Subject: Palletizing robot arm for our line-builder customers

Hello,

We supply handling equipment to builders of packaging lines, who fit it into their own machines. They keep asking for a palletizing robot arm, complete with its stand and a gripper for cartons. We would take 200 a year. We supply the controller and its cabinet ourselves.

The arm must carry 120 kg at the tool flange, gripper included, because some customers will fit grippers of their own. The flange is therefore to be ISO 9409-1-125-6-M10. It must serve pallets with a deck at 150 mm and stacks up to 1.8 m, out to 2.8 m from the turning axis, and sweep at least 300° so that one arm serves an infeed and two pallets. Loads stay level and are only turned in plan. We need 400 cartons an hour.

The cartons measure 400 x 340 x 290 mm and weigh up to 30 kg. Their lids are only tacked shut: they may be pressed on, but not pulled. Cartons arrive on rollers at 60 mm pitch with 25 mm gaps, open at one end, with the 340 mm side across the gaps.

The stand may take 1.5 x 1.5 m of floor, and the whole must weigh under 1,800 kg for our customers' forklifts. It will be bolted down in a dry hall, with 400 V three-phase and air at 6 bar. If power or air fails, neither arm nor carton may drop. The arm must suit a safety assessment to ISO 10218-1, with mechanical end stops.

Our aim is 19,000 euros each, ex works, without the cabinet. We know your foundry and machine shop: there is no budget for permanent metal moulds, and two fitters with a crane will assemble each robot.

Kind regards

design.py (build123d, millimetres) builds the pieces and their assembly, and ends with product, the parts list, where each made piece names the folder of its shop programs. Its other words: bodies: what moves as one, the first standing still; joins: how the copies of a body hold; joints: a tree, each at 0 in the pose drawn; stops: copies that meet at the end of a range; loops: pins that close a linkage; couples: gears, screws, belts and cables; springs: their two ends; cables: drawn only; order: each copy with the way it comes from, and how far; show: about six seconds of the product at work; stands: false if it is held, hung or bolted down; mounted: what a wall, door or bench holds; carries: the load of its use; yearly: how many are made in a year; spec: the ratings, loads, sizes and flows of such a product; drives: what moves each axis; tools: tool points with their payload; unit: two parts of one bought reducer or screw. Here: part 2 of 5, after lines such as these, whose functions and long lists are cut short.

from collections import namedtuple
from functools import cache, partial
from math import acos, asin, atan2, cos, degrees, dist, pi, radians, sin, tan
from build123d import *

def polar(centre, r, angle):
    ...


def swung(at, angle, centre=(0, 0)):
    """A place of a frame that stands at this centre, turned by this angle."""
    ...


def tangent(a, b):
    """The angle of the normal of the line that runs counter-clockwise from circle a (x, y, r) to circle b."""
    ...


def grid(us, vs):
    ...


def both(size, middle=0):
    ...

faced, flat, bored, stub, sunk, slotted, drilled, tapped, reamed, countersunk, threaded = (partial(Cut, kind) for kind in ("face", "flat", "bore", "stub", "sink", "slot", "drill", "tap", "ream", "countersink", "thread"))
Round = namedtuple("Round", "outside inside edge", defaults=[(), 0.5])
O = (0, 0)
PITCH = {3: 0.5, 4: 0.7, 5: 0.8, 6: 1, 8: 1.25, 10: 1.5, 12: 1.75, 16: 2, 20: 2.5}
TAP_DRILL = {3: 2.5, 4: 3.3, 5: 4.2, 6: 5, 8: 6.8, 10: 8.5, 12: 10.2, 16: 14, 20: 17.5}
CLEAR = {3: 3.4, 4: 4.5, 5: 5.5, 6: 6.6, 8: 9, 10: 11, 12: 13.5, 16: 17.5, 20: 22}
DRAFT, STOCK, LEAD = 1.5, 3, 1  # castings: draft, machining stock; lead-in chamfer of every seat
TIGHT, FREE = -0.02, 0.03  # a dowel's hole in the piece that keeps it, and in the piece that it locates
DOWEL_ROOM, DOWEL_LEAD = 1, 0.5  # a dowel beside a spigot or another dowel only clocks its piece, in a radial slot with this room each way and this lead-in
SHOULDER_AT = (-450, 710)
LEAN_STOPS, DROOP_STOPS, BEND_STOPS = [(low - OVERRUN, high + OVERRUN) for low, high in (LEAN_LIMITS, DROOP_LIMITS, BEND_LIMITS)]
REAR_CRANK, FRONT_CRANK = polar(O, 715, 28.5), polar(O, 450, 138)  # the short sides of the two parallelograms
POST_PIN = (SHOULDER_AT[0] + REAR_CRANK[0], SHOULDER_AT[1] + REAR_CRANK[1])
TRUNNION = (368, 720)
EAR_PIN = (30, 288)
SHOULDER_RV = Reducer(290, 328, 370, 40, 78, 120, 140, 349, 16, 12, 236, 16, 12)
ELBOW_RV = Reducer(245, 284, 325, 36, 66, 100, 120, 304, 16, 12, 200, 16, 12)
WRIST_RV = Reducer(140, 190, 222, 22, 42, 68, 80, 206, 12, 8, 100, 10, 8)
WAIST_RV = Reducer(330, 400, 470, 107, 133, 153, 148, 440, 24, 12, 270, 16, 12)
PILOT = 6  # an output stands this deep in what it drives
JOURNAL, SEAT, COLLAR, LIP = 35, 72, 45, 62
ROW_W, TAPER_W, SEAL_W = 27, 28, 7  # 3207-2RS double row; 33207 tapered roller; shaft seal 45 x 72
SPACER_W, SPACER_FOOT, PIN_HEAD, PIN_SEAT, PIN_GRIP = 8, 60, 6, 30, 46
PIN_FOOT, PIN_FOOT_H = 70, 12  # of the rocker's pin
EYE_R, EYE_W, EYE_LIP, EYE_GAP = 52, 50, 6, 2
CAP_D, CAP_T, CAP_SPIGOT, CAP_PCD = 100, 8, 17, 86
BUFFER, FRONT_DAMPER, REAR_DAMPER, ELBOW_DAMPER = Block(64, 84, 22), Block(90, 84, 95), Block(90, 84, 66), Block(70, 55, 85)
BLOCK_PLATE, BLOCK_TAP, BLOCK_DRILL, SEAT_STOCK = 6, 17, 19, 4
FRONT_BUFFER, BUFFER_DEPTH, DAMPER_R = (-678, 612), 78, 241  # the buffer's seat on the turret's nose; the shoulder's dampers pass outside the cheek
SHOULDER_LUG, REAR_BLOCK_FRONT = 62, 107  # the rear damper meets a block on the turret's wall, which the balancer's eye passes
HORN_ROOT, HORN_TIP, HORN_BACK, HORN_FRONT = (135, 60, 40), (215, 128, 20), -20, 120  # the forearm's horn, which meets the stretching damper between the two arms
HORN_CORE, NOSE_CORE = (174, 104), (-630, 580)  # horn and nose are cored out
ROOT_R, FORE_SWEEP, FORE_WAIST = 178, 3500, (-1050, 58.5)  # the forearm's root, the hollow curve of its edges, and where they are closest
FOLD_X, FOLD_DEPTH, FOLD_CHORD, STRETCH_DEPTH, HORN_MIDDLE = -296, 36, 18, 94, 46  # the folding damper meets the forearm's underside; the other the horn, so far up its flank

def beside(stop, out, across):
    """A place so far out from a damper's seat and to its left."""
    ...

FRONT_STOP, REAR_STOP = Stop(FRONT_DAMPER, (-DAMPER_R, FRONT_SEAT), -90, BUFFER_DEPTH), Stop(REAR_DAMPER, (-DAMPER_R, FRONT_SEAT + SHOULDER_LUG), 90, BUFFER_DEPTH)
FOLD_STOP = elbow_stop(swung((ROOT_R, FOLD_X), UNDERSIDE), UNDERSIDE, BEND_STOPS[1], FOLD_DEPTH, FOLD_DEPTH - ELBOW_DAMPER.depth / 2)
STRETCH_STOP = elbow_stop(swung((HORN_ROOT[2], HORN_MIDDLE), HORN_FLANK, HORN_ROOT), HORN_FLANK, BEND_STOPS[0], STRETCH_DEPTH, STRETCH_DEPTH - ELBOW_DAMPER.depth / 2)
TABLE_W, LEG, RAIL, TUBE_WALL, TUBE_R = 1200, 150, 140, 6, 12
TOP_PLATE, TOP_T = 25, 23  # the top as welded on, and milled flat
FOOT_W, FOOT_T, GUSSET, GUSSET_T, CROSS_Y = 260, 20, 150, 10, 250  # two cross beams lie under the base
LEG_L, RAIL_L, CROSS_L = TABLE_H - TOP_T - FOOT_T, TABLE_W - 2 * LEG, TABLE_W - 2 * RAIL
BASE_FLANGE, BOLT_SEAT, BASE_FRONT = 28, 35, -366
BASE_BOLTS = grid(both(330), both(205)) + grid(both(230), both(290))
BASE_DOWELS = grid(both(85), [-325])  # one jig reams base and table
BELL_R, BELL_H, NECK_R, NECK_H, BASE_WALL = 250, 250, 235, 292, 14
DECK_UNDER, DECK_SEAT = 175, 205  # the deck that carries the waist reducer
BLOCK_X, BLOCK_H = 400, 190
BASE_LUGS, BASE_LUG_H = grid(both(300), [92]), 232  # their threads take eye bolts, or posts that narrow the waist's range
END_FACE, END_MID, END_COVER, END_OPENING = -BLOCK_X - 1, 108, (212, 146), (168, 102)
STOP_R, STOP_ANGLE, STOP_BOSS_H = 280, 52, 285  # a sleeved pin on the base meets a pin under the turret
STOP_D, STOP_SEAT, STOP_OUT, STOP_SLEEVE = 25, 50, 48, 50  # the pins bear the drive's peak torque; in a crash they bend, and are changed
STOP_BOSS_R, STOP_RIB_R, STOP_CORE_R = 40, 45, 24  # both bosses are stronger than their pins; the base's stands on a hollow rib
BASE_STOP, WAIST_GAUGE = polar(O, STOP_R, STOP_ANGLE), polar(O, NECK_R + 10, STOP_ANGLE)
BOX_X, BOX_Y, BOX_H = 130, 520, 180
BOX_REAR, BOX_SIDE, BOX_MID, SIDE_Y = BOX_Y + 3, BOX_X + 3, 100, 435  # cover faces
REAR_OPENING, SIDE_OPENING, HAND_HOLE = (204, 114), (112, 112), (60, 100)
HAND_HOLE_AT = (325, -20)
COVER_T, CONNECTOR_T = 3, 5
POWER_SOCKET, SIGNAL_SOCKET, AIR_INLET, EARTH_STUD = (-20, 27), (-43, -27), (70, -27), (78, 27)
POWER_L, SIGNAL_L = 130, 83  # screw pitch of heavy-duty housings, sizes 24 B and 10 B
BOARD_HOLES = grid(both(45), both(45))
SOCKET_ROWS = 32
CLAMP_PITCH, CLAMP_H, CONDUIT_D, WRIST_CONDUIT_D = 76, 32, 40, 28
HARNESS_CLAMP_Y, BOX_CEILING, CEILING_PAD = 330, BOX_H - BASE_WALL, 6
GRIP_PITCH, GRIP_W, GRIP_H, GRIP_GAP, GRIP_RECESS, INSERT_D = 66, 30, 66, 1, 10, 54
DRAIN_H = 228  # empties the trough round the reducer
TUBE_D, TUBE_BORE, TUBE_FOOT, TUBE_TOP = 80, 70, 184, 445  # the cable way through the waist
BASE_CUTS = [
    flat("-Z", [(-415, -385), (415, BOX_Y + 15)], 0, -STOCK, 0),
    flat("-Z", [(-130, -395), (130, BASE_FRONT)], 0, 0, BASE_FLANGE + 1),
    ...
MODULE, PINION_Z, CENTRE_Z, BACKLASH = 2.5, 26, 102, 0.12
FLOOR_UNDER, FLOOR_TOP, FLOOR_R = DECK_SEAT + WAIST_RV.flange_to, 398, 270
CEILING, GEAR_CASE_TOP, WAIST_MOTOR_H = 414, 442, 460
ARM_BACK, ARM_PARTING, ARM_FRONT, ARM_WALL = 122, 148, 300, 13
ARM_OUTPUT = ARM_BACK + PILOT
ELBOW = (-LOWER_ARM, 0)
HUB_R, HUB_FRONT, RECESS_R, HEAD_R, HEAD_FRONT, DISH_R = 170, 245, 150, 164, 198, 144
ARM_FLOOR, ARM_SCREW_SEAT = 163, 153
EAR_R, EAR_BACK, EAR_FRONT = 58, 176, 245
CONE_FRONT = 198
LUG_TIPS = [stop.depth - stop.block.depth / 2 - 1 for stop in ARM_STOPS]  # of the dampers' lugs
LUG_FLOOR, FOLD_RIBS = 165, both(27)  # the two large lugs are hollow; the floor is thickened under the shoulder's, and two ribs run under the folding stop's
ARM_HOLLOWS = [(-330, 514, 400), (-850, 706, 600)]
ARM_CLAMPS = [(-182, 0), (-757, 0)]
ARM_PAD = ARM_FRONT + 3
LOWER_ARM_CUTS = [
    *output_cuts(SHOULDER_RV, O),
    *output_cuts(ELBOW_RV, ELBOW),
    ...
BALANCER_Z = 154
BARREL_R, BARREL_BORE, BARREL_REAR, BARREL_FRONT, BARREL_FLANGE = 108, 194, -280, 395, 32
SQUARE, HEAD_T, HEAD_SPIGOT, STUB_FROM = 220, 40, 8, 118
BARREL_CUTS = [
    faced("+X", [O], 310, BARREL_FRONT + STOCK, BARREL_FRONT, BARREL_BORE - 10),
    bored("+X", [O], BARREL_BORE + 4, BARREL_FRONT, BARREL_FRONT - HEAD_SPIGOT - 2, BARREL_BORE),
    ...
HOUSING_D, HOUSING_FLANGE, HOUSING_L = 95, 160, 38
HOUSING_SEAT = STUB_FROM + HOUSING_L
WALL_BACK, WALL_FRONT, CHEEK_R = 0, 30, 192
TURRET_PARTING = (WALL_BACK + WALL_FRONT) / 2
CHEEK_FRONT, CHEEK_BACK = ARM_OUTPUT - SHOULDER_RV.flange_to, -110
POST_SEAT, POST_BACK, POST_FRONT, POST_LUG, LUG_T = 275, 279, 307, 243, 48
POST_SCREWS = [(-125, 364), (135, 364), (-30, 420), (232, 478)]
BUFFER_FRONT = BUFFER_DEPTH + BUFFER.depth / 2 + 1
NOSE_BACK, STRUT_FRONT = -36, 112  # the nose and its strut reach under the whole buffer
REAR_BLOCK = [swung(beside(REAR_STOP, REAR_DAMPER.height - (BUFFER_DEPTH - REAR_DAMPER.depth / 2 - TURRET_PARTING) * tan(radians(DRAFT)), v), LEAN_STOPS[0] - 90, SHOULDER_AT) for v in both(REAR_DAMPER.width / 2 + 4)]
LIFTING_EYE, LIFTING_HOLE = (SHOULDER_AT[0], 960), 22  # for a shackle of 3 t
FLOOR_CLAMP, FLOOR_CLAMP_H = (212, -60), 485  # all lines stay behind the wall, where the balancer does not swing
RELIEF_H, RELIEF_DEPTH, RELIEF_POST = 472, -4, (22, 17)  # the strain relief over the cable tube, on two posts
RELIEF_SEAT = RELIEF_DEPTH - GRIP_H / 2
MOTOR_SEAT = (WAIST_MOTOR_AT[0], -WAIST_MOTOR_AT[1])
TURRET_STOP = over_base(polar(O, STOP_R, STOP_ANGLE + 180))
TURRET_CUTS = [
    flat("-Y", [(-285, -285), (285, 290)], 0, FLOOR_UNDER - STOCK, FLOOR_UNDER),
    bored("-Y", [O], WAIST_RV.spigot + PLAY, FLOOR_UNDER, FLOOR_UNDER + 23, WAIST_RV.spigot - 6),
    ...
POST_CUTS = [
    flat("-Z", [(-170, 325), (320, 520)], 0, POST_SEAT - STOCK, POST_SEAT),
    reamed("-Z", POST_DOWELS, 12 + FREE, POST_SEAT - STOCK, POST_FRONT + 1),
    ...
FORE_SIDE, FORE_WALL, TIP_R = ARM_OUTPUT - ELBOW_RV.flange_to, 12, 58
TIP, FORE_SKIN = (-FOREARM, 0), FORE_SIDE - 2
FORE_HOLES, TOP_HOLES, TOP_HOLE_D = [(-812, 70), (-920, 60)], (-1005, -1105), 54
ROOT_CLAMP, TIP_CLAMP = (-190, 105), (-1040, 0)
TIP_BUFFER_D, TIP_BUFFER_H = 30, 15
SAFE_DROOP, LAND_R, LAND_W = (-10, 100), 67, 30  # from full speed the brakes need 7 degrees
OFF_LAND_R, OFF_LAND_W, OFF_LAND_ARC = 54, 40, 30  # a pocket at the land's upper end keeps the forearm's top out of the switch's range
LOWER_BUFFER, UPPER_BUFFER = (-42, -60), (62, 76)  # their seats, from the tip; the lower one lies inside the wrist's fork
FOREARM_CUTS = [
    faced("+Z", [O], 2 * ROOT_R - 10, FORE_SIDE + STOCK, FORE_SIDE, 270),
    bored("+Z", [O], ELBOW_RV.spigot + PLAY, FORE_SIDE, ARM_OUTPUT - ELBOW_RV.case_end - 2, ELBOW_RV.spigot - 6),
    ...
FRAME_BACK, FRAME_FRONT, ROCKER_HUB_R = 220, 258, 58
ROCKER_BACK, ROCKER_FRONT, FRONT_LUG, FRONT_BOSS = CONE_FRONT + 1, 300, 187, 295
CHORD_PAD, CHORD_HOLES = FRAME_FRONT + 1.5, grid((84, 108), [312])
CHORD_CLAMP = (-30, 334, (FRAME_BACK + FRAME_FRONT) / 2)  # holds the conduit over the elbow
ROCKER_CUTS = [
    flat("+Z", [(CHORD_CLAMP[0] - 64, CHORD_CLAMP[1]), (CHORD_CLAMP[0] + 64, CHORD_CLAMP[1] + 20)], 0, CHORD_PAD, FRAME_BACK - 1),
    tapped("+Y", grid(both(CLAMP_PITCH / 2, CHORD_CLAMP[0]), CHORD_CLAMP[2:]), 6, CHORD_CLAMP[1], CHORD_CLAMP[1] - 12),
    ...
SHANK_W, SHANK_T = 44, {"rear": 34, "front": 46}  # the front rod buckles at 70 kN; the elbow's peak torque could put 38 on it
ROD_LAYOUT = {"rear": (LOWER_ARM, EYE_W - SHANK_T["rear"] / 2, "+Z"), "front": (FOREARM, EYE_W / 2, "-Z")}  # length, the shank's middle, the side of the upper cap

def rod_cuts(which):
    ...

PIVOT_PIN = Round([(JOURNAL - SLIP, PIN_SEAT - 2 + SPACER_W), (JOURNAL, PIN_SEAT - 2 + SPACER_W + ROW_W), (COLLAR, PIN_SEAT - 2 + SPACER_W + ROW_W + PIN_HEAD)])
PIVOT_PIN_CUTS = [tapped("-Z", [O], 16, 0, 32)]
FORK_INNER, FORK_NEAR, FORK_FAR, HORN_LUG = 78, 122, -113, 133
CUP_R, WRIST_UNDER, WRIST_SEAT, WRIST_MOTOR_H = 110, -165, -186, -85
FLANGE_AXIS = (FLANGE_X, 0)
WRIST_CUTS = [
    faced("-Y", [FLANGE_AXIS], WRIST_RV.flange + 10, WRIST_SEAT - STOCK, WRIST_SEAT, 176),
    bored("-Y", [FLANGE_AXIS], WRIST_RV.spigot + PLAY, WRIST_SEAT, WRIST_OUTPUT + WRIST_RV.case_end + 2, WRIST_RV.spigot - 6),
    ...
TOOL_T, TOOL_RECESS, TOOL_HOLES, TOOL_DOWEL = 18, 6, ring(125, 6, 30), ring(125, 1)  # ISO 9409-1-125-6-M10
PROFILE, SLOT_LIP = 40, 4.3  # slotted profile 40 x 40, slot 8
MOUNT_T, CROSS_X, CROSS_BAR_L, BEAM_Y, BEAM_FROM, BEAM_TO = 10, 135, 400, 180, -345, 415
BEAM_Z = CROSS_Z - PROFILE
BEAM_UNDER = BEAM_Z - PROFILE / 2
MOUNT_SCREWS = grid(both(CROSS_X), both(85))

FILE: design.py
ANGLE_W, ANGLE_T, ANGLE_SCREW = 40, 6, 27
GUIDE_FROM, GUIDE_L, GUIDE_H = -100, 510, 28  # profile rail size 15
GUIDE_SCREWS = range(15, GUIDE_L, 60)
FORK_X, FORK_STROKE, PLATE_T = -30, 350, 10
CARRIAGE_TOP = BEAM_UNDER - GUIDE_H
CARRIAGE_UNDER = CARRIAGE_TOP - PLATE_T
RUNNERS, RUNNER_SCREWS, RUNNER_TAP = grid((-24, 40), both(BEAM_Y)), grid(both(13), both(13)), 5  # two on each rail take the fork's overhang
FORK_ARM_Y, FORK_ARM_T, FORK_ARM_SCREWS = 152, 12, (-35, 0, 35)
FORK_NECK, FORK_BLEND = 54, 150  # a wide neck and long blends keep the cut edges at about 35 MPa at every pick
FORK_BAR_W, FORK_BAR_H, FORK_BAR_X, FORK_BAR_Z = 30, 60, -6, -584
BAR_SCREWS, BAR_DOWELS = both(7.5), both(20)  # at each end; the dowels take the tines' moment
FORK_BAR_L = 2 * FORK_ARM_Y - FORK_ARM_T
TINE_D, TINE_L, TINE_Y, TINE_Z, TINE_HOLE = 16, 390, (-120, -60, 0, 60, 120), -16, 15.5
TINE = Round([(TINE_HOLE + 0.04, FORK_BAR_W), (TINE_D, TINE_L)], edge=0.4)  # its ground end is pressed in up to the shoulder
RAM_Z, RAM_FRONT, RAM_L, RAM_SCREWS = -155, -205, 455, grid(both(19), both(19))  # ISO 15552, bore 40
RAM_SHOULDER, RAM_THREAD, RAM_PITCH = 120, 24, 1.25  # of its rod, drawn in
LUG_X, LUG_SCREWS = -66, both(18)
CHEEK_Y, CHEEK_FROM, CHEEK_TO, CHEEK_UNDER, CHEEK_TOP = BEAM_Y - PROFILE / 2 - PLATE_T, -325, -98, -182, 5
CHEEK_NUTS = (-311, -130)
STRIPPER_T, STRIPPER_SCREWS, RAM_PLATE_SCREWS, VALVE_PLATE_SCREWS = 8, (-105, -165), (-120, -168), (-5, -100)
BRACE_Y, BRACE_SCREWS, BRACE_EDGE_SCREWS = CHEEK_Y + 1.5 * PLATE_T, [(-148, -104), (-122, -135)], (-126, -152)  # the edge screws' heads lie below the runners
PRESS_X, PRESS_TOP, PRESS_L, PRESS_T, PRESS_STROKE = -255, 30, 206, 38, 125
PAD_RESERVE = 25  # of the stroke is left when the pad meets the carton: for its tolerance, its crush and the fork's sag
PAD_LIFT = PRESS_STROKE - PAD_RESERVE
PRESS_Y = CHEEK_Y - PRESS_T / 2
PRESS_SCREWS = [(PRESS_X, -28), (PRESS_X, -160)]
CARTON, PAD_T, PAD_X = (400, 340, 290), 6, -265
FACING_T = 3
CARTON_UNDER = FORK_BAR_Z + TINE_Z + TINE_D / 2
PAD_TOP = CARTON_UNDER + CARTON[2] + FACING_T + PAD_T
PRESS_PORT, CHECK_PORT, CHECK_PILOT = 28, 12, 23  # a check valve on each pad cylinder: from it to the port that lifts; heights of its inlet and its pilot port
PAD_SCREWS = grid(both(38, PRESS_X), both(PRESS_Y))
VALVE_SCREWS, VALVE_Y = grid(both(52), [-25]), -75
JUNCTION_X = 325
MOUNT_CUTS = [drilled("+Z", TOOL_HOLES, CLEAR[10], MOUNT_T, 0), drilled("+Z", MOUNT_SCREWS, CLEAR[8], MOUNT_T, 0), reamed("+Z", TOOL_DOWEL, 10 + FREE, MOUNT_T, -1)]
CARRIAGE_CUTS = [
    drilled("+Z", [(x + u, y + v) for x, y in RUNNERS for u, v in RUNNER_SCREWS], CLEAR[4], PLATE_T, 0),
    drilled("+Z", grid(FORK_ARM_SCREWS, both(FORK_ARM_Y)) + grid([LUG_X - FORK_X], LUG_SCREWS), CLEAR[6], PLATE_T, 0),
]
FORK_ARM_CUTS = [
    tapped("+Y", grid(FORK_ARM_SCREWS, [FORK_ARM_T / 2]), 6, CARRIAGE_UNDER, CARRIAGE_UNDER - 15),
    drilled("+Z", [(FORK_BAR_X, FORK_BAR_Z + z) for z in BAR_SCREWS], CLEAR[6], FORK_ARM_T, 0),
    reamed("+Z", [(FORK_BAR_X, FORK_BAR_Z + BAR_DOWELS[0])], 8 + FREE, FORK_ARM_T, -1),
    slotted("+Z", [swung((FORK_BAR_X, FORK_BAR_Z + BAR_DOWELS[1]), -90)], 8 + FREE, FORK_ARM_T, -0.5, turn=90),
]
FORK_BAR_CUTS = [
    reamed("-X", grid(TINE_Y, [TINE_Z]), TINE_HOLE, -FORK_BAR_W / 2, FORK_BAR_W / 2 + 1),
    *[tapped(s, grid([0], BAR_SCREWS), 6, k * FORK_BAR_L / 2, k * (FORK_BAR_L / 2 - 12)) for s, k in (("+Y", 1), ("-Y", -1))],
    *[reamed(s, grid([0], BAR_DOWELS), 8 + TIGHT, k * FORK_BAR_L / 2, k * (FORK_BAR_L / 2 - 12)) for s, k in (("+Y", 1), ("-Y", -1))],
]
LUG_SECTION, LUG_H = (20, 50), 45
RAM_LUG_CUTS = [tapped("-X", [(0, RAM_Z - CARRIAGE_UNDER)], 12, -10, 11, fine=RAM_PITCH), tapped("+Z", grid([0], LUG_SCREWS), 6, 0, -15)]
CHEEK_CUTS = [
    drilled("+Z", grid(CHEEK_NUTS, [BEAM_Z]), CLEAR[8], PLATE_T, 0),
    drilled("+Z", PRESS_SCREWS + grid([RAM_FRONT + FORK_ARM_T / 2], RAM_PLATE_SCREWS), CLEAR[6], PLATE_T, 0),
    tapped("+X", grid(STRIPPER_SCREWS, [PLATE_T / 2]), 5, CHEEK_TO, CHEEK_TO - 14),
    tapped("-X", grid(VALVE_PLATE_SCREWS, [PLATE_T / 2]), 5, CHEEK_FROM, CHEEK_FROM + 14),
    tapped("+Z", BRACE_SCREWS, 5, PLATE_T, 0),
]
RAM_PLATE_CUTS = [drilled("+Z", [(u, RAM_Z + v) for u, v in RAM_SCREWS], CLEAR[6], FORK_ARM_T, 0), *[tapped(s, grid(RAM_PLATE_SCREWS, [FORK_ARM_T / 2]), 6, k * CHEEK_Y, k * (CHEEK_Y - 14)) for s, k in (("+X", 1), ("-X", -1))]]
BRACE_CUTS = [drilled("+Z", BRACE_SCREWS, CLEAR[5], PLATE_T, 0), tapped("+X", grid(BRACE_EDGE_SCREWS, [PLATE_T / 2]), 5, CHEEK_TO, CHEEK_TO - 14)]
STRIPPER_CUTS = [drilled("+Z", grid(both(CHEEK_Y + PLATE_T / 2), STRIPPER_SCREWS) + grid(both(BRACE_Y), BRACE_EDGE_SCREWS), CLEAR[5], STRIPPER_T, 0)]
VALVE_PLATE_CUTS = [drilled("+Z", grid(both(CHEEK_Y + PLATE_T / 2), VALVE_PLATE_SCREWS), CLEAR[5], STRIPPER_T, 0), tapped("+Z", [(VALVE_Y + u, v) for u, v in VALVE_SCREWS], 5, STRIPPER_T, 0)]
PAD_CUTS = [drilled("-Z", PAD_SCREWS, CLEAR[6], 0, PAD_T), countersunk("-Z", PAD_SCREWS, 13.44, 0, 6.72)]
TOP_CUTS = [tapped("+Z", BASE_BOLTS, 20, TOP_T, 0), reamed("+Z", BASE_DOWELS, 12 + TIGHT, TOP_T, -1)]
CROSS_BEAM_CUTS = [drilled("-X", [(y + CROSS_Y, x + CROSS_L / 2) for x, y in BASE_BOLTS if y < 0], 25, -RAIL / 2, TUBE_WALL - RAIL / 2)]  # room for the tap
CONNECTOR_PLATE_CUTS = [
    tapped("+Z", [p for (x, y), pitch in ((POWER_SOCKET, POWER_L), (SIGNAL_SOCKET, SIGNAL_L)) for p in grid(both(pitch / 2, x), both(SOCKET_ROWS / 2, y))], 4, CONNECTOR_T, 0),
    tapped("+Z", [EARTH_STUD], 6, CONNECTOR_T, 0),
]
SIDE_COVER_CUTS = [drilled("+Z", BOARD_HOLES, 4.2, COVER_T, 0)]


# ======== Sketches and features


def belt(*wheels):
    """The outline that runs counter-clockwise round circles (x, y, r); a negative r is a hollow."""
    with BuildSketch() as sketch:
        if len(wheels) == 1:
            with Locations(wheels[0][:2]):
                Circle(wheels[0][2])
        else:
            pairs = list(zip(wheels, wheels[1:] + wheels[:1]))
            normals = [tangent(a, b) for a, b in pairs]
            with BuildLine():
                for (a, b), come, go in zip(pairs, normals[-1:] + normals, normals):
                    sweep = (go - come) % 360 - 360 * (a[2] < 0)
                    if a[2]:
                        ThreePointArc(polar(a, a[2], come), polar(a, a[2], come + sweep / 2), polar(a, a[2], go))
                    Line(polar(a, a[2], go), polar(b, b[2], go))
            make_face()
    return sketch.sketch


def polygon(*corners, r=0):
    """A polygon of corners (x, y) or (x, y, radius)."""
    area = sum(a[0] * b[1] - a[1] * b[0] for a, b in zip(corners, corners[1:] + corners[:1]))
    with BuildSketch() as sketch:
        Polygon(*[c[:2] for c in corners][:: 1 if area > 0 else -1], align=None)
        for c in corners:
            if radius := c[2] if len(c) > 2 else r:
                fillet(sketch.vertices().sort_by_distance((*c[:2], 0))[0], radius)
    return sketch.sketch


def box(x0, y0, x1, y1, r=0):
    return polygon((x0, y0), (x1, y0), (x1, y1), (x0, y1), r=r)


def centred(size, at=O, r=0):
    return box(at[0] - size[0] / 2, at[1] - size[1] / 2, at[0] + size[0] / 2, at[1] + size[1] / 2, r)


def disc(at, r):
    return belt((*at, r))


def dowel_slot(r):
    return belt(*[(x, 0, r) for x in both(DOWEL_ROOM)])


def pierced(outline, *windows):
    with BuildSketch() as sketch:
        add(outline)
        add(windows, mode=Mode.SUBTRACT)
    return sketch.sketch


def mirrored(*corners):
    """Corners of the half at +X, then those of the other half."""
    return [*corners, *[(-c[0], *c[1:]) for c in corners[::-1]]]


def pad(outline, z0, z1, edge=0, draft=DRAFT, windows=(), mode=Mode.ADD):
    """A drafted pad from z0 up or down to z1, with windows through it and its far edges rounded."""
    height = abs(z1 - z0)
    with BuildPart() as feature:
        extrude(outline, height, taper=draft)
        for window in windows:
            pad(window, height, 0, draft=draft, mode=Mode.SUBTRACT)
        if edge:
            fillet(feature.faces().sort_by(Axis.Z)[-1].edges(), edge)
    add((feature.part if z1 > z0 else feature.part.mirror(Plane.XY)).moved(Pos(0, 0, z0)), mode=mode)


pocket = partial(pad, mode=Mode.SUBTRACT)


def web(outline, back, parting, front, edge=0, draft=DRAFT, windows=()):
    """A wall that is drafted both ways from the mould's parting."""
    with BuildPart() as feature:
        pad(outline, parting, front, edge, draft, windows)
        pad(outline, parting, back, edge, draft, windows)
    add(feature.part)


def blend(part, r):
    """Rounds the inside corners where the last feature meets the rest."""
    fillet(part.edges(Select.NEW).filter_by(lambda edge: edge.is_interior), r)


def prism(outline, z0, z1, plane=Plane.XY, mode=Mode.ADD):
    extrude(plane.offset(z0) * outline, z1 - z0, dir=plane.z_dir, mode=mode)


def spin(corners, places=(Location(),), mode=Mode.ADD, r=0):
    """A section of corners (radius, height), revolved about the Z of each place."""
    with BuildPart() as feature:
        revolve(Plane.XZ * polygon(*corners, r=r), Axis.Z)
    add([feature.part.moved(place) for place in places], mode=mode)


def sleeve(inner, outer, z0, z1, places=(Location(),), mode=Mode.ADD):
    spin([(inner / 2, z0), (outer / 2, z0), (outer / 2, z1), (inner / 2, z1)], places, mode)


def on(side, at=O, level=0):
    """A place on a face that looks to this side: Z points out of it."""
    point = list(at)
    point.insert("XYZ".index(side[1]), level)
    return Pos(*point) * {"+Z": Rot(), "-Z": Rot(180, 0, 0), "+Y": Rot(-90, 0, 0), "-Y": Rot(90, 0, 0), "+X": Rot(0, 90, 0), "-X": Rot(0, -90, 0)}[side]


def pitch_of(cut):
    return cut.fine or PITCH[cut.d]


def drill_depth(cut):
    """How deep the drill goes at full diameter before a tap or reamer."""
    return cut.deep or abs(cut.top - cut.bottom) + (3 * pitch_of(cut) if cut.kind == "tap" else 0.5 if cut.kind == "ream" else 0)


def drill_size(cut):
    if cut.kind == "tap":
        return round(cut.d - cut.fine, 1) if cut.fine else TAP_DRILL[cut.d]
    return round(cut.d - (0.2 if cut.d < 13 else 0.5), 1) if cut.kind == "ream" else cut.d


def point_of(d):
    return d / 2 / tan(radians(59))


def cut_section(cut):
    """Half the section of a round feature, from its mouth down."""
    r, depth = cut.d / 2, abs(cut.top - cut.bottom)
    if cut.kind in ("tap", "ream", "drill"):
        core, deep = drill_size(cut) / 2, drill_depth(cut)
        return [(0, 1), (r, 1), (r, -depth), *[(core, -depth)] * (core < r), *[(core, -deep)] * (deep > depth), (0, -deep - point_of(2 * core))]
    if cut.kind == "bore":
        return [(0, 1), (r + LEAD, 1), (r + LEAD, 0), (r, -LEAD), (r, -depth), (0, -depth)]
    if cut.kind == "stub":
        return [(r - LEAD, 1), (cut.inner / 2, 1), (cut.inner / 2, -depth), (r, -depth), (r, -LEAD), (r - LEAD, 0)]
    if cut.kind == "countersink":
        return [(0, 0), (r, 0), (0, -depth)]
    return [(0, 1), (r, 1), (r, -depth), (0, -depth)]


def cut_room(cut):
    """What a feature takes away, at each of its places."""
    r, depth, places = cut.d / 2, abs(cut.top - cut.bottom), cut.at
    with BuildPart() as room:
        if cut.kind == "flat":
            (u0, v0), (u1, v1) = cut.at
            places = [((u0 + u1) / 2, (v0 + v1) / 2)]
            prism(centred((abs(u1 - u0), abs(v1 - v0))[:: -1 if cut.side[1] == "X" else 1], r=9), -depth, 1)
        elif cut.kind == "slot":
            prism(dowel_slot(r), -depth, 0)
            extrude(dowel_slot(r + DOWEL_LEAD), -DOWEL_LEAD, taper=45)
        else:
            spin(cut_section(cut))
    return [room.part.moved(Rot(0, 0, cut.turn) * on(cut.side, at, cut.top)) for at in places]


def machine(cuts):
    """Faces, seats and holes, cut into the piece that is being built."""
    if cuts:
        add([room for cut in cuts for room in cut_room(cut)], mode=Mode.SUBTRACT)


def flank(steps, edge, out):
    """One side of a turned section, from z = 0 up, with its proud corners chamfered; out is 1 outside, -1 in a bore."""
    points, z = [], 0
    for k, (d, to) in enumerate(steps):
        r = d / 2
        for end, other, way in ((z, steps[k - 1][0] if k else None, 1), (to, steps[k + 1][0] if k + 1 < len(steps) else None, -1)):
            step = edge if other is None else (r - other / 2) * out
            size = min(edge, step) if d else 0
            points += [(r - out * size, end), (r, end + way * edge)][::way] if size > 0 else [(r, end)]
        z = to
    return [p for k, p in enumerate(points) if not k or dist(p, points[k - 1]) > 1e-6]


def turned(shape, cuts=()):
    length = shape.outside[-1][1]
    inside = [*shape.inside, *([(0, length)] if not shape.inside or shape.inside[-1][1] < length else [])]
    with BuildPart() as part:
        spin(flank(shape.outside, shape.edge, 1) + flank(inside, shape.edge, -1)[::-1])
        machine(cuts)
    return part.part


def plate(outline, thickness, cuts=()):
    with BuildPart() as part:
        extrude(outline, thickness)
        machine(cuts)
    return part.part


def machined(casting, cuts):
    with BuildPart() as part:
        add(casting)
        machine(cuts)
    return part.part


def cored(body, core):
    with BuildPart() as part:
        add(body)
        add(core, mode=Mode.SUBTRACT)
    return part.part


def teeth(count):
    """An involute spur gear of 20 degrees, with a tooth on +X."""
    pitch = MODULE * count / 2
    base, tip, root = pitch * cos(radians(20)), pitch + MODULE, pitch - 1.25 * MODULE
    involute = lambda r: tan(acos(base / r)) - acos(base / r)
    half = lambda r: degrees(pi / (2 * count) - BACKLASH / (2 * pitch) + involute(pitch) - involute(max(r, base)))
    radii = (root, pitch - 0.2 * MODULE, tip)
    with BuildLine() as tooth:
        for way in (-1, 1):
            ThreePointArc(*[polar(O, r, way * half(r)) for r in radii])
        Line(polar(O, tip, -half(tip)), polar(O, tip, half(tip)))
        Line(polar(O, root, half(root)), polar(O, root, 360 / count - half(root)))
    with BuildSketch() as sketch:
        make_face([edge.rotate(Axis.Z, 360 * k / count) for k in range(count) for edge in tooth.edges()])
    return sketch.sketch


# ======== Castings: each has a body and, where it is hollow, a core; the piece is the casting as machined


def stop_rib(root, r):
    return belt((root, -r, 0), (STOP_R, 0, r), (root, r, 0)).moved(Rot(0, 0, STOP_ANGLE))


@cache
def base_body():
    with BuildPart() as part:
        pad(polygon(*mirrored((140, -372, 20), (300, -315, 200), (BLOCK_X + 4, -160, 40), (BLOCK_X + 4, 160, 40), (300, 315, 200), (140, 372, 20))), -STOCK, BASE_FLANGE, 5)
        spin([(0, 0), (BELL_R + 28, 0), (BELL_R + 26, BASE_FLANGE), (BELL_R + 3, 122, 60), (BELL_R, BELL_H, 8), (NECK_R + 1, BELL_H, 4), (NECK_R, NECK_H + STOCK), (NECK_R - 17, NECK_H + STOCK), (NECK_R - 20, DECK_SEAT + PILOT, 6), (0, DECK_SEAT + PILOT)])
        for sx, sy in grid((1, -1), (1, -1)):
            pad(belt(*[(sx * x, sy * y, 30) for x, y in (BASE_BOLTS[3], BASE_BOLTS[7])]), BASE_FLANGE - 5, BOLT_SEAT + STOCK, 3, 10)
            blend(part, 4)
        for angle in (48, 132, 228, 312):  # buttresses behind the bolts
            pad(box(BELL_R - 70, -80, BELL_R + 52, 80, 38).moved(Rot(0, 0, angle)), BASE_FLANGE - 5, 112, 8, 17)
        for s, lug in zip((-1, 1), BASE_LUGS):  # side blocks
            pad(polygon((s * 175, -180), (s * BLOCK_X, -122), (s * BLOCK_X, 122), (s * 175, 180), r=14), 0, BLOCK_H, 6)
            blend(part, 3)
            pad(centred((95, 44), lug, 10), BLOCK_H - 5, BASE_LUG_H, 4)
            blend(part, 6)
        pad(stop_rib(NECK_R - 12, STOP_RIB_R), BASE_FLANGE - 5, STOP_BOSS_H + STOCK, draft=1)
        prism(centred(END_COVER, (0, END_MID), 6), END_FACE, END_FACE + BASE_WALL, Plane.YZ)
        pad(box(-BOX_X, 200, BOX_X, BOX_Y, 14), -STOCK, BOX_H, 6)
        prism(centred((242, 150), (0, BOX_MID), 6), -BOX_REAR, -BOX_Y + BASE_WALL, Plane.XZ)
        prism(centred((140, 140), (SIDE_Y, BOX_MID), 6), BOX_X - BASE_WALL, BOX_SIDE, Plane.YZ)
        spin([(0, -10), (22, -10), (15, 5), (0, 5)], [on("-Y", (0, DRAIN_H), -BELL_R)])
        blend(part, 4)
        spin([(0, DECK_SEAT + PILOT), (NECK_R - 20, DECK_SEAT + PILOT, 6), (NECK_R - 17, NECK_H + STOCK), (0, NECK_H + STOCK)], mode=Mode.SUBTRACT)
    return part.part


@cache
def base_core():
    with BuildPart() as part:
        spin([(0, -20), (BELL_R + 8, -20), (BELL_R + 6, BASE_FLANGE), (BELL_R - 17, 120, 60), (BELL_R - 19, DECK_UNDER - STOCK, 20), (TUBE_BORE / 2, DECK_UNDER - STOCK), (TUBE_BORE / 2, DECK_SEAT + 40), (0, DECK_SEAT + 40)])
        for s in (1, -1):
            pad(polygon((s * 226, -152, 10), (s * (BLOCK_X - BASE_WALL), -110), (s * (BLOCK_X - BASE_WALL), 110), (s * 226, 152, 10), (s * 274, 60, 100), (s * 274, -60, 100), r=16), -20, BLOCK_H - BASE_WALL, 4)
            pad(centred((100, 100), (s * 255, 0), 16), -20, 110, 10)
        pad(stop_rib(BELL_R - 60, STOP_CORE_R), -20, DECK_UNDER - BASE_WALL, 8, 1)
        pad(disc(BASE_STOP, STOP_CORE_R - 2), -20, STOP_BOSS_H - STOP_SEAT - 22, 12, 1)
        pad(box(BASE_WALL - BOX_X, 170, BOX_X - BASE_WALL, BOX_Y - BASE_WALL, 14), -20, BOX_CEILING, 8)
        pocket(centred((GRIP_PITCH + 28, GRIP_W + 8), (0, HARNESS_CLAMP_Y), 6), BOX_CEILING + 1, BOX_CEILING - CEILING_PAD)
        prism(centred(REAR_OPENING, (0, BOX_MID), 10), -BOX_REAR - 20, -BOX_Y + 40, Plane.XZ)
        prism(centred(SIDE_OPENING, (SIDE_Y, BOX_MID), 10), BOX_X - 40, BOX_SIDE + 20, Plane.YZ)
        prism(centred(END_OPENING, (0, END_MID), 10), END_FACE - 20, END_FACE + 40, Plane.YZ)
        prism(centred(HAND_HOLE, HAND_HOLE_AT, 15), BLOCK_H - 40, BLOCK_H + 20)
    return part.part


def make_base():
    return machined(cored(base_body(), base_core()), BASE_CUTS)

@cache
def turret_body():
    sx, sy = SHOULDER_AT
    up = [on("+Y")]
    with BuildPart() as part:
        wall = belt((-245, 360, 15), (215, 360, 15), (*TRUNNION, 84), (-10, 790, 60), (sx, sy, 150), (-560, 600, 40))
        windows = [disc((-150, 705), 60), box(-75, GEAR_CASE_TOP - 20, 125, 685, 50), polygon((-440, 505), (-278, 400), (-268, 590), r=12)]
        web(wall, WALL_BACK, TURRET_PARTING, WALL_FRONT, 5, windows=windows)
        web(belt((-140, 838, 13), (-10, 838, 13)), WALL_BACK - 10, TURRET_PARTING, WALL_FRONT + 10, 5)  # top rim
        web(box(-250, FLOOR_TOP - 10, -220, 750, 10), -60, TURRET_PARTING, 90, 5)  # upright rib
        blend(part, 6)
        nose = FRONT_BUFFER[0] - BUFFER.width / 2 - 3, FRONT_BUFFER[0] + 50, FRONT_BUFFER[1] + SEAT_STOCK
        web(belt((-262, 358, 20), (-656, 584, 20)), NOSE_BACK, TURRET_PARTING, STRUT_FRONT, 5)  # strut of the nose
        blend(part, 4)
        web(polygon((nose[0], nose[2], 5), (nose[0], 576, 8), (-592, 516, 12), (-566, 553, 6), (nose[1], nose[2], 5)), NOSE_BACK - 6, TURRET_PARTING, BUFFER_FRONT, 3)
        blend(part, 3)
        web(polygon((-700, 590), (-540, 510), (-520, 640), (-632, 735), (-652, 634, 50), (-700, 610, 4), r=6), NOSE_BACK + 4, TURRET_PARTING, BUFFER_DEPTH - BUFFER.depth / 2 - 3, 3)  # ties the nose to the cheek
        pad(polygon((-640, 605), (-490, 495), (-520, 640), r=6), WALL_FRONT - 5, CHEEK_FRONT - 5)  # no thin sand stands between strut and cheek
        pad(polygon((-600, 562), (-468, 482), (-458, 545), (-540, 600), r=6), WALL_BACK + 5, NOSE_BACK + 8)
        web(polygon(*REAR_BLOCK, (-120, 830), (-138, 772), (-187, 759), (-216, 724), (-246, 734), r=6), -64, TURRET_PARTING, REAR_BLOCK_FRONT, 3)  # the rear damper's block, on the rib
        pad(polygon((-335, 795), (-140, 795), (-140, 826), (-335, 826), r=8), WALL_BACK + 5, -58, 4)  # ties it to the cheek
        for outside, inside in ((disc((-150, 705), 74), disc((-150, 705), 58)), (box(-87, GEAR_CASE_TOP - 32, 137, 697, 62), box(-73, GEAR_CASE_TOP - 18, 123, 683, 48))):  # beads round the windows
            web(outside, WALL_BACK - 5, TURRET_PARTING, WALL_FRONT + 5, 3, windows=[inside])
        pad(disc((-158, 797), 16), REAR_BLOCK_FRONT - 5, REAR_BLOCK_FRONT + 4, 2)
        web(belt((sx - 30, sy + 185, 14), (sx + 30, sy + 185, 14), (*LIFTING_EYE, 26)), WALL_BACK + 2, TURRET_PARTING, WALL_FRONT - 2, 4)  # lifting lug
        pad(disc(TRUNNION, HOUSING_FLANGE / 2 + 2), WALL_BACK + 5, BALANCER_Z - HOUSING_SEAT - STOCK)
        spin([(0, CHEEK_BACK - STOCK), (130, CHEEK_BACK - STOCK), (132, CHEEK_BACK + 20, 10), (CHEEK_R - 2, -40, 25), (CHEEK_R, TURRET_PARTING), (CHEEK_R - 1, CHEEK_FRONT - 4), (SHOULDER_RV.flange / 2 + 2, CHEEK_FRONT + STOCK), (0, CHEEK_FRONT + STOCK)], [Pos(sx, sy)])
        spin([(0, FLOOR_UNDER - STOCK), (FLOOR_R, FLOOR_UNDER - STOCK), (FLOOR_R, FLOOR_TOP, 8), (232, FLOOR_TOP, 6), (226, GEAR_CASE_TOP, 10), (0, GEAR_CASE_TOP)], up)
        prism(centred((190, 190), (MOTOR_SEAT[0], -MOTOR_SEAT[1]), 24), FLOOR_TOP - 25, WAIST_MOTOR_H + STOCK, Plane(on("+Y")))
        blend(part, 3)
        prism(polygon((-155, FLOOR_UNDER - STOCK, 0), (235, FLOOR_UNDER - STOCK, 0), (268, FLOOR_TOP - 4), (-155, FLOOR_TOP - 4), r=4), 90, POST_SEAT - 10)
        blend(part, 4)
        prism(centred((36, 96), (FLOOR_CLAMP[0], -FLOOR_CLAMP[1]), 6), FLOOR_TOP - 10, FLOOR_CLAMP_H, Plane(on("+Y")))
        spin([(0, FLOOR_UNDER - STOCK), (STOP_BOSS_R, FLOOR_UNDER - STOCK), (STOP_BOSS_R, FLOOR_TOP - 3, 4), (STOP_D, FLOOR_TOP + 6, 8), (0, FLOOR_TOP + 6)], [on("+Y", TURRET_STOP)])
        for x in both(GRIP_PITCH / 2):
            prism(box(x - RELIEF_POST[0] / 2, GEAR_CASE_TOP - 5, x + RELIEF_POST[0] / 2, RELIEF_H + GRIP_W / 2 + 1, 4), RELIEF_SEAT - RELIEF_POST[1], RELIEF_SEAT)
        prism(post_foot(FLOOR_UNDER - STOCK), POST_SEAT - 42, POST_SEAT + STOCK)
    return part.part


@cache
def turret_core():
    """The grease rooms of the shoulder and of the waist gears, the trunnion's hole and a pocket in the nose."""
    deep = ARM_OUTPUT - SHOULDER_RV.length
    with BuildPart() as part:
        spin([(0, CHEEK_BACK - 30), (53, CHEEK_BACK - 30), (53, CHEEK_BACK + 24), (70, CHEEK_BACK + 24, 6), (SHOULDER_RV.spigot / 2 - 3, deep - 12, 20), (SHOULDER_RV.spigot / 2 - 3, CHEEK_FRONT + 30), (0, CHEEK_FRONT + 30)], [Pos(*SHOULDER_AT)])
        spin([(0, FLOOR_UNDER - 30), (WAIST_RV.spigot / 2 - 3, FLOOR_UNDER - 30), (WAIST_RV.spigot / 2 - 3, CEILING, 8), (40, CEILING), (40, GEAR_CASE_TOP + 20), (0, GEAR_CASE_TOP + 20)], [on("+Y")])
        spin([(0, FLOOR_UNDER + 26), (45, FLOOR_UNDER + 26), (59, FLOOR_UNDER + 50), (59, WAIST_MOTOR_H - 13), (53, WAIST_MOTOR_H - 13), (53, WAIST_MOTOR_H + 20), (0, WAIST_MOTOR_H + 20)], [on("+Y", MOTOR_SEAT)])
        sleeve(0, 84, -30, 60, [Pos(*TRUNNION)])
        spin([(0, NOSE_BACK - 40), (19, NOSE_BACK - 40), (17, WALL_FRONT, 12), (0, WALL_FRONT)], [Pos(*NOSE_CORE)])
    return part.part


def make_turret():
    return machined(cored(turret_body(), turret_core()), TURRET_CUTS)


def post_foot(under):
    return polygon((-155, under, 0), (235, under, 0), (305, 460), (262, 505), (195, 505), (70, 448), (-155, 444), r=10)


@cache
def post_body():
    px, py = POST_PIN
    with BuildPart() as part:
        pad(belt((-147, 348, 10), (228, 350, 12), (*TRUNNION, 90), (272, 1012, 9), (px, py, -EYE_R - 10), (134, 985, 9), (5, 620, -120), (-147, 440, 10)), POST_BACK, POST_FRONT, 6)
        pad(polygon((-150, 343), (230, 343), (297, 458), (258, 499), (195, 499), (70, 442), (-150, 439), r=10), POST_BACK + 2, POST_SEAT - STOCK)
        pad(belt((138, 957, 12), (312, 925, 12), (px, py, EYE_R)), POST_BACK, POST_LUG - LUG_T, 6)
        pad(disc(TRUNNION, HOUSING_FLANGE / 2 + 2), POST_FRONT - 5, BALANCER_Z + HOUSING_SEAT + STOCK)
        blend(part, 4)
        for at in POST_SCREWS[:2]:
            pad(centred((52, 46), (at[0], at[1] + 2), 6), POST_FRONT - 8, POST_FRONT + 6, 2)
            blend(part, 3)
        pocket(box(-88, 325, 98, 372, 6), POST_FRONT + 1, POST_FRONT - 12, 3)
        pocket(polygon((160, 915), (232, 920), (288, 948), (268, 986), (222, 970), (160, 968), r=9), POST_FRONT + 1, POST_BACK + 4, 4)
    return part.part


@cache
def post_core():
    """The scoop for the rod's eye, and the trunnion's hole."""
    px, py = POST_PIN
    with BuildPart() as part:
        pad(belt((px, py, EYE_R + 9), (px + 95, py + 5, 40), (px, py + 40, EYE_R + 9), (px - 60, py - 15, 35)), POST_BACK, POST_LUG + STOCK)
        sleeve(0, 84, POST_BACK - 25, POST_FRONT + 30, [Pos(*TRUNNION)])
    return part.part


def make_post():
    return machined(cored(post_body(), post_core()), POST_CUTS)


def arm_outline(inset=0):
    return belt((0, 0, HUB_R - inset), *[(x, y, -r - inset) for x, y, r in ARM_HOLLOWS], (*ELBOW, HEAD_R - inset), *[(x, -y, -r - inset) for x, y, r in ARM_HOLLOWS[::-1]])


def arm_hollows(wall=0):
    """The hub's recess and the head's dish."""
    return disc(O, RECESS_R + wall), belt((*ELBOW, DISH_R + 4 + wall), (ELBOW[0] + 235, 0, 18 + wall))


def arm_swoops(lower=0):
    """The lower arm's face falls toward its hub, and on a slant toward its head, where the rocker passes until the front damper is spent."""
    top = ARM_FRONT + 40
    hub = polygon((-420, top), (-420, ARM_FRONT - lower), (-135, ARM_FRONT - lower, 160), (10, HUB_FRONT - lower, 160), (250, HUB_FRONT - lower), (250, top))
    head = polygon((-250, top), (-250, HEAD_FRONT - lower), (152, HEAD_FRONT - lower, 60), (262, ARM_FRONT - lower, 90), (600, ARM_FRONT - lower), (600, top))
    prism(hub, -400, 400, Plane.XZ, Mode.SUBTRACT)
    prism(head, -600, 600, Plane(Pos(*ELBOW) * Rot(0, 0, -45) * Rot(90, 0, 0)), Mode.SUBTRACT)
    prism(box(-900, -400, -300, 400), ARM_FRONT - lower, top, mode=Mode.SUBTRACT)


@cache
def lower_arm_body():
    with BuildPart() as part:
        pad(arm_outline(), ARM_PARTING, ARM_FRONT + 10, draft=1)
        arm_swoops()
        sides = part.faces().filter_by(lambda f: abs(f.normal_at().Z) < 0.1)
        fillet([e for f in sides for e in f.edges() if e.bounding_box().min.Z > ARM_PARTING + 10], 10)
        pad(arm_outline(), ARM_PARTING, ARM_BACK + 4, 8, 1)
        for centre, rv in ((O, SHOULDER_RV), (ELBOW, ELBOW_RV)):
            pad(disc(centre, rv.output / 2 + 13), ARM_BACK + 6, ARM_BACK - STOCK)
        web(centred((30, 76), (HUB_R - 12, 0), 6), ARM_PARTING - 14, ARM_PARTING, ARM_PARTING + 18)  # takes the gate
        pad(polygon(*[beside(stop, SEAT_STOCK, v) for stop in (FRONT_STOP, REAR_STOP) for v in both(FRONT_DAMPER.width / 2 + 1)], r=5), ARM_BACK + 8, LUG_TIPS[0])  # the dampers' lugs
        blend(part, 6)
        half = ELBOW_DAMPER.width / 2 + 4
        pad(polygon(*[beside(FOLD_STOP, out, v) for out, v in ((SEAT_STOCK + 1, -half), (SEAT_STOCK + 1, half), (-84, half), (-84, 18), (-36, -half))], r=5), ARM_BACK + 8, LUG_TIPS[2])
        blend(part, 6)
        web(polygon(*[beside(STRETCH_STOP, out, v) for out, v in ((SEAT_STOCK, -half), (SEAT_STOCK, half), (-44, half), (-44, -16), (-24, -half))], r=6), LUG_TIPS[3], ARM_PARTING, ARM_PARTING + 12)
        blend(part, 6)
        web(belt((30, 20, 125), (*EAR_PIN, EAR_R), (-330, 412, -300), (-300, 60, 48)), EAR_BACK + 18, 208, EAR_FRONT - 9, 5)
        blend(part, 6)
        web(disc(EAR_PIN, CAP_D / 2), EAR_BACK - STOCK, 208, EAR_FRONT + STOCK)
        blend(part, 3)
        pocket(polygon((-108, 150), (-40, 176), (-28, 232), r=6), EAR_FRONT - 8, EAR_FRONT - 19, 3)
        pocket(polygon((-14, 182), (88, 164), (72, 222), (0, 222), r=6), EAR_FRONT - 8, EAR_FRONT - 19, 3)
        for (x, _), drop in zip(ARM_CLAMPS, (6, 34)):
            pad(box(x - 22, -54, x + 22, 92, 5), ARM_FRONT - drop, ARM_PAD, 1.5)
        for hollow, edge in zip(arm_hollows(), (8, 6)):
            pocket(hollow, ARM_FRONT + 5, ARM_FLOOR, edge)
        spin([(0, ARM_FLOOR - 2), (82, ARM_FLOOR - 2), (62, ARM_FLOOR + 8, 15), (52, CONE_FRONT + STOCK), (0, CONE_FRONT + STOCK)], [Pos(*ELBOW)])
        blend(part, 6)
        spin([(22, ARM_BACK - 5), (70, ARM_BACK - 5), (66, ARM_PARTING - 1, 8), (24, ARM_PARTING - 1, 8)], [Pos(*ELBOW)], Mode.SUBTRACT)  # these four keep the walls thin
        pocket(disc(ELBOW, PIN_FOOT / 2 - STOCK), CONE_FRONT + STOCK + 1, CONE_FRONT - PIN_FOOT_H + STOCK)
        pocket(disc(EAR_PIN, SEAT / 2 - STOCK), EAR_FRONT + STOCK + 1, EAR_FRONT - CAP_SPIGOT + 2)
        pocket(disc(EAR_PIN, 14.5), EAR_BACK - STOCK - 1, EAR_BACK + PIN_SEAT - STOCK)
    return part.part


@cache
def lower_arm_core():
    """Three cells between cross ribs, each open to the face."""
    floor = ARM_BACK + 4 + ARM_WALL
    with BuildPart() as part:
        pad(arm_outline(ARM_WALL), floor, ARM_FRONT + 10, draft=1)
        arm_swoops(ARM_WALL + 3)
        with BuildPart(mode=Mode.INTERSECT):
            for x0, x1 in ((-478, -135), (-750, -492), (-1030, -764)):
                prism(box(x0, -200, x1, 200), floor - 5, ARM_FRONT)
        for hollow in arm_hollows(18):
            prism(hollow, floor - 5, ARM_FRONT, mode=Mode.SUBTRACT)
        pad(box(-DAMPER_R - 75, -200, -100, 200), floor - 5, LUG_FLOOR, mode=Mode.SUBTRACT)
        for rib in FOLD_RIBS:
            pad(polygon(*[beside(FOLD_STOP, out, rib + v) for v, out in mirrored((8, 220), (8, -170))]), floor - 5, floor + 55, mode=Mode.SUBTRACT)
        prism(centred((52, 20), beside(FRONT_STOP, -SHOULDER_LUG / 2, 0), 9), LUG_TIPS[0] - 25, LUG_FLOOR + 5)
        prism(disc(beside(FOLD_STOP, -34, 0), 14), LUG_TIPS[2] - 25, floor + 5)
        for window in (box(-462, -57, -212, 57, 52), box(-732, -54, -508, 54, 50), *[belt(*[(x, s * y, r) for x, y, r in ((-803, 66, 17), (-915, 70, 17), (-858, 52, 28))][::s]) for s in (1, -1)]):
            prism(window, ARM_PARTING + 40, ARM_FRONT + 20)
    return part.part


def make_lower_arm():
    return machined(cored(lower_arm_body(), lower_arm_core()), LOWER_ARM_CUTS)


def forearm_edge(s, inset=0):
    return (FORE_WAIST[0], s * (FORE_WAIST[1] + FORE_SWEEP), -FORE_SWEEP - inset)


@cache
def forearm_body():
    skin = FORE_SKIN
    with BuildPart() as part:
        web(belt((0, 0, ROOT_R), forearm_edge(1), (*TIP, TIP_R), forearm_edge(-1)), -skin, 0, skin, 7)
        prism(polygon((128, -FORE_SIDE), (ROOT_R + 5, -14), (ROOT_R + 5, -FORE_SIDE)), -200, 200, Plane.XZ, Mode.SUBTRACT)
        pad(disc(O, ROOT_R - 9), skin - 8, FORE_SIDE + STOCK)
        pad(disc(O, 124), 8 - skin, -FORE_SIDE - STOCK)
        web(disc(TIP, TIP_R - 7), -FORE_SIDE - STOCK, 0, FORE_SIDE + STOCK)
        web(belt(HORN_ROOT, HORN_TIP, (110, 105, 30)), HORN_BACK, 0, HORN_FRONT, 4)
        spin([(0, FORE_SIDE + STOCK), (ROOT_R - 3, FORE_SIDE + STOCK, 0), (ROOT_R - 1, HORN_FRONT + 1), (0, HORN_FRONT + 1)], mode=Mode.SUBTRACT)  # the horn stands clear of the reducer
        first, last = [180 - droop for droop in SAFE_DROOP[::-1]]
        web(pierced(disc(TIP, LAND_R), polygon(TIP, *[polar(TIP, 2 * LAND_R, last + (360 + first - last) * k / 4) for k in range(5)])), -LAND_W / 2, 0, LAND_W / 2)
        for (x, y), way in ((LOWER_BUFFER, -1), (UPPER_BUFFER, 1)):  # the buffers' lugs
            face, crest = TIP[0] + x, y + way * (TIP_BUFFER_D / 2 + 1)
            web(polygon((face, way * 25), (face + 80, way * 25), (face + 36, crest, 16), (face, crest), r=5), -30, 0, 30, 3)
            blend(part, 2)
        for size, at in (((96, 36), ROOT_CLAMP), ((36, 96), TIP_CLAMP)):
            pad(centred(size, at, 6), 6 - skin, -FORE_SIDE - 3, 1.5)
    return part.part


@cache
def forearm_core():
    room = FORE_SKIN - FORE_WALL
    with BuildPart() as part:
        web(belt((-130, 134, 12), forearm_edge(1, FORE_WALL), (-1135, 0, 45), forearm_edge(-1, FORE_WALL), (-130, -134, 12), (0, 0, -168)), -room, 0, room, 6)
        prism(polygon((-520, -120), (-430, -45), (-260, 20), (-195, 20, 20), (-180, -170), (-520, -170)), FOLD_CHORD, room + 1, mode=Mode.SUBTRACT)  # the wall is thick behind the folding stop
        for window in (belt((-712, 0, 14), (-282, -22, 52), (-282, 22, 52)), *[disc((x, 0), d / 2) for x, d in FORE_HOLES]):
            prism(window, -FORE_SIDE - 15, FORE_SIDE + 15)
        sleeve(0, TOP_HOLE_D, 20, 90, [on("+Y", (x, 0)) for x in TOP_HOLES])
        end = 180 - SAFE_DROOP[1] + 0.5  # the pocket's core forms this end of the land
        corners = ((LAND_R + 30, end), (OFF_LAND_R, end), (OFF_LAND_R, end - OFF_LAND_ARC), (LAND_R + 18, end - OFF_LAND_ARC))
        web(polygon(*[polar(TIP, r, angle) for r, angle in corners], r=4), -OFF_LAND_W / 2, 0, OFF_LAND_W / 2, 3)
        spin([(0, -FORE_SIDE - 20), (53, -FORE_SIDE - 20), (53, -FORE_SIDE + 34), (ELBOW_RV.spigot / 2 - 3, -FORE_SIDE + 34, 20), (ELBOW_RV.spigot / 2 - 3, FORE_SIDE + 20), (0, FORE_SIDE + 20)])
        sleeve(0, LIP, -FORE_SIDE - 20, FORE_SIDE + 20, [Pos(*TIP)])
        sleeve(0, 28, HORN_BACK - 20, HORN_FRONT + 20, [Pos(*HORN_CORE)])
    return part.part


def make_forearm():
    return machined(cored(forearm_body(), forearm_core()), FOREARM_CUTS)


@cache
def rocker_body():
    parting = (FRAME_BACK + FRAME_FRONT) / 2
    windows = [
        polygon((-268, 284), (-146, 172), (-72, 172), (152, 293), r=9),
        polygon((-34, 171), (272, 171), (290, 186), (192, 287), r=7),
        polygon((216, 294), (306, 198), (452, 274), (452, 300), r=8),
        polygon((-118, 148), (6, 34), (226, 148), r=12),
    ]
    with BuildPart() as part:
        web(belt((0, 0, 24), (REAR_CRANK[0] - 20, REAR_CRANK[1] - 20, 26), (*FRONT_CRANK, 22)), FRAME_BACK, parting, FRAME_FRONT, 4, windows=windows)
        for z0, z1 in ((FRAME_FRONT + 1, FRAME_FRONT - 7), (FRAME_BACK - 1, FRAME_BACK + 7)):  # grooves along the chords
            for a, b in (((-265, 304), (170, 314)), ((245, 316), (440, 320)), ((-272, 250), (-175, 162)), ((90, 48), (270, 146)), ((340, 184), (470, 255))):
                pocket(belt((*a, 8), (*b, 8)), z0, z1, 3, 15)
        pad(disc((528, 312), 24), FRAME_FRONT - 5, CHORD_PAD)
        pad(box(-20, 298, 125, 325, 4), FRAME_FRONT - 9, CHORD_PAD)
        web(centred((CLAMP_PITCH + 22, 14), (CHORD_CLAMP[0], CHORD_CLAMP[1] - 7 + STOCK), 3), FRAME_BACK + 1, parting, FRAME_FRONT - 1)
        web(disc(O, ROCKER_HUB_R), ROCKER_BACK - STOCK, parting, ROCKER_FRONT + STOCK)
        blend(part, 6)
        web(disc(FRONT_CRANK, 48), FRONT_LUG - STOCK, parting, FRONT_BOSS, 4)
        blend(part, 6)
        pocket(disc(FRONT_CRANK, 20.5), FRONT_BOSS + 1, parting + 2)
        pocket(disc(FRONT_CRANK, 14.5), FRONT_LUG - STOCK - 1, FRONT_LUG + PIN_SEAT - STOCK)
        web(disc(REAR_CRANK, 50), POST_LUG - LUG_T, parting, POST_LUG + STOCK, 2)
        blend(part, 4)
    return part.part


@cache
def rocker_core():
    with BuildPart() as part:
        sleeve(0, LIP, ROCKER_BACK - 25, ROCKER_FRONT + 25)
    return part.part


def make_rocker():
    return machined(cored(rocker_body(), rocker_core()), ROCKER_CUTS)


@cache
def rod_body(which):
    length, middle, _ = ROD_LAYOUT[which]
    flare = [(x, SHANK_W / 2 + 90) for x in (95, length - 95)]
    with BuildPart() as part:
        shank = belt((0, 0, EYE_R - 8), *[(x, -y, -90) for x, y in flare], (length, 0, EYE_R - 8), *[(x, y, -90) for x, y in flare[::-1]])
        web(shank, middle - SHANK_T[which] / 2 + 1, middle, middle + SHANK_T[which] / 2 - 1, 3)
        for s in (1, -1):
            pocket(belt((80, 0, 13), (length - 80, 0, 13)), middle + s * SHANK_T[which] / 2, middle + s * 7, 3, 12)
        for x in (0, length):
            web(disc((x, 0), EYE_R), -STOCK, middle, EYE_W + STOCK)
            blend(part, 6)
            spin([(0, -STOCK), (28, -STOCK), (27, middle), (28, EYE_W + STOCK), (0, EYE_W + STOCK)], [Pos(x, 0)], Mode.SUBTRACT)
    return part.part


def make_rear_rod():
    return machined(rod_body("rear"), rod_cuts("rear"))


def make_front_rod():
    return machined(rod_body("front"), rod_cuts("front"))


@cache
def wrist_body():
    up = on("+Y", FLANGE_AXIS)
    with BuildPart() as part:
        spin([(0, WRIST_SEAT - STOCK), (WRIST_RV.flange / 2 + 2, WRIST_SEAT - STOCK), (WRIST_RV.flange / 2 + 2, WRIST_UNDER + 8), (CUP_R, WRIST_UNDER + 14), (CUP_R, 60), (0, 60)], [up])
        split(bisect_by=Plane((0, WRIST_MOTOR_H + 8, -CUP_R), z_dir=(0, 1, -0.45)), keep=Keep.BOTTOM)
        side = belt((-340, WRIST_UNDER + 12, 12), (-160, WRIST_UNDER + 20, 20), (0, 0, 55), (-140, 102, -100), (*FRONT_CRANK, 50))
        pad(side, FORK_INNER, FORK_NEAR, 4)
        pad(disc(FRONT_CRANK, 46), FORK_NEAR - 6, HORN_LUG + STOCK)
        blend(part, 4)
        for corners in (  # panels between the ribs
            ((-360, 232), (-352, 122), (-256, 26), (-290, 240)),
            ((-349, 92), (-334, -132), (-250, -10)),
            ((-316, -146), (-150, -146), (-230, -20)),
            ((-208, -14), (-130, -134), (-62, -80), (-80, -26)),
        ):
            pocket(polygon(*corners, r=6), FORK_NEAR + 1, FORK_NEAR - 10, 2.5, 8)
        pad(belt((-215, WRIST_UNDER + 30, 25), (-160, WRIST_UNDER + 25, 20), (0, 0, 52), (-200, WRIST_MOTOR_H - 10, 18)), -FORK_INNER, FORK_FAR, 4)
        prism(belt((-200, WRIST_UNDER + 28, 18), (-160, WRIST_UNDER + 28, 18), (-95, -88, 10), (-190, WRIST_MOTOR_H - 20, 10)), -FORK_INNER - 5, FORK_INNER + 5)
        lower, upper = [[polar(polar(O, x - TIP_BUFFER_H, droop), y + v, droop + 90) for v in edges] for (x, y), droop, edges in zip((LOWER_BUFFER, UPPER_BUFFER), DROOP_STOPS, ((-60, 19), (-14, 24)))]
        prism(polygon(*lower, *upper, (-122, -100), r=3), -FORK_INNER - 5, FORK_INNER + 5)  # the bridge that the forearm's buffers meet
    return part.part


@cache
def wrist_core():
    up = [on("+Y", FLANGE_AXIS)]
    with BuildPart() as part:
        spin([(0, WRIST_SEAT - 25), (WRIST_RV.spigot / 2 - 3, WRIST_SEAT - 25), (WRIST_RV.spigot / 2 - 3, WRIST_MOTOR_H - 27, 12), (51, WRIST_MOTOR_H - 27), (51, WRIST_MOTOR_H + STOCK), (94, WRIST_MOTOR_H + STOCK, 4), (94, 10, 40), (FORK_INNER - 2, 60), (0, 60)], up)
    return part.part


def make_wrist_housing():
    return machined(cored(wrist_body(), wrist_core()), WRIST_CUTS)


@cache
def barrel_body():
    along = [on("+X")]
    with BuildPart() as flange:
        web(box(BARREL_FRONT - BARREL_FLANGE, -SQUARE / 2 - 1, BARREL_FRONT + STOCK, SQUARE / 2 + 1, 2), -SQUARE / 2, 0, SQUARE / 2, draft=1)
        for a in (45, 135, 225, 315):
            split(bisect_by=Plane((0, *polar(O, dist(O, (SQUARE / 2 - 8,) * 2), a)), z_dir=(0, *polar(O, 1, a))), keep=Keep.BOTTOM)
    with BuildPart() as part:
        spin([(0, BARREL_REAR - 3 - STOCK), (52, BARREL_REAR - 3 - STOCK), (54, BARREL_REAR), (BARREL_R, BARREL_REAR + 2, 16), (BARREL_R, BARREL_FRONT - 5), (0, BARREL_FRONT - 5)], along)
        add(flange.part)
        blend(part, 6)
        for side in ("+Z", "-Z"):
            spin([(0, 80), (62, 80), (56, STUB_FROM - 6, 3), (24, STUB_FROM - 6), (22, STUB_FROM + ROW_W + STOCK), (0, STUB_FROM + ROW_W + STOCK)], [on(side)])
            blend(part, 6)
    return part.part


@cache
def barrel_core():
    with BuildPart() as part:
        spin([(0, BARREL_REAR - 40), (32, BARREL_REAR - 40), (32, BARREL_REAR + 16), (BARREL_BORE / 2, BARREL_REAR + 16, 8), (BARREL_BORE / 2, BARREL_FRONT + 40), (0, BARREL_FRONT + 40)], [on("+X")])
    return part.part


def square_head():
    return polygon(*[p for a in range(4) for p in (polar(polar(O, SQUARE / 2, 90 * a), k * (SQUARE / 2 - 16), 90 * a + 90) for k in (-1, 1))])


def make_balancer_barrel():
    return machined(cored(barrel_body(), barrel_core()), BARREL_CUTS)


# ======== Turned and milled pieces


def make_pivot_pin():
    return turned(PIVOT_PIN, PIVOT_PIN_CUTS)
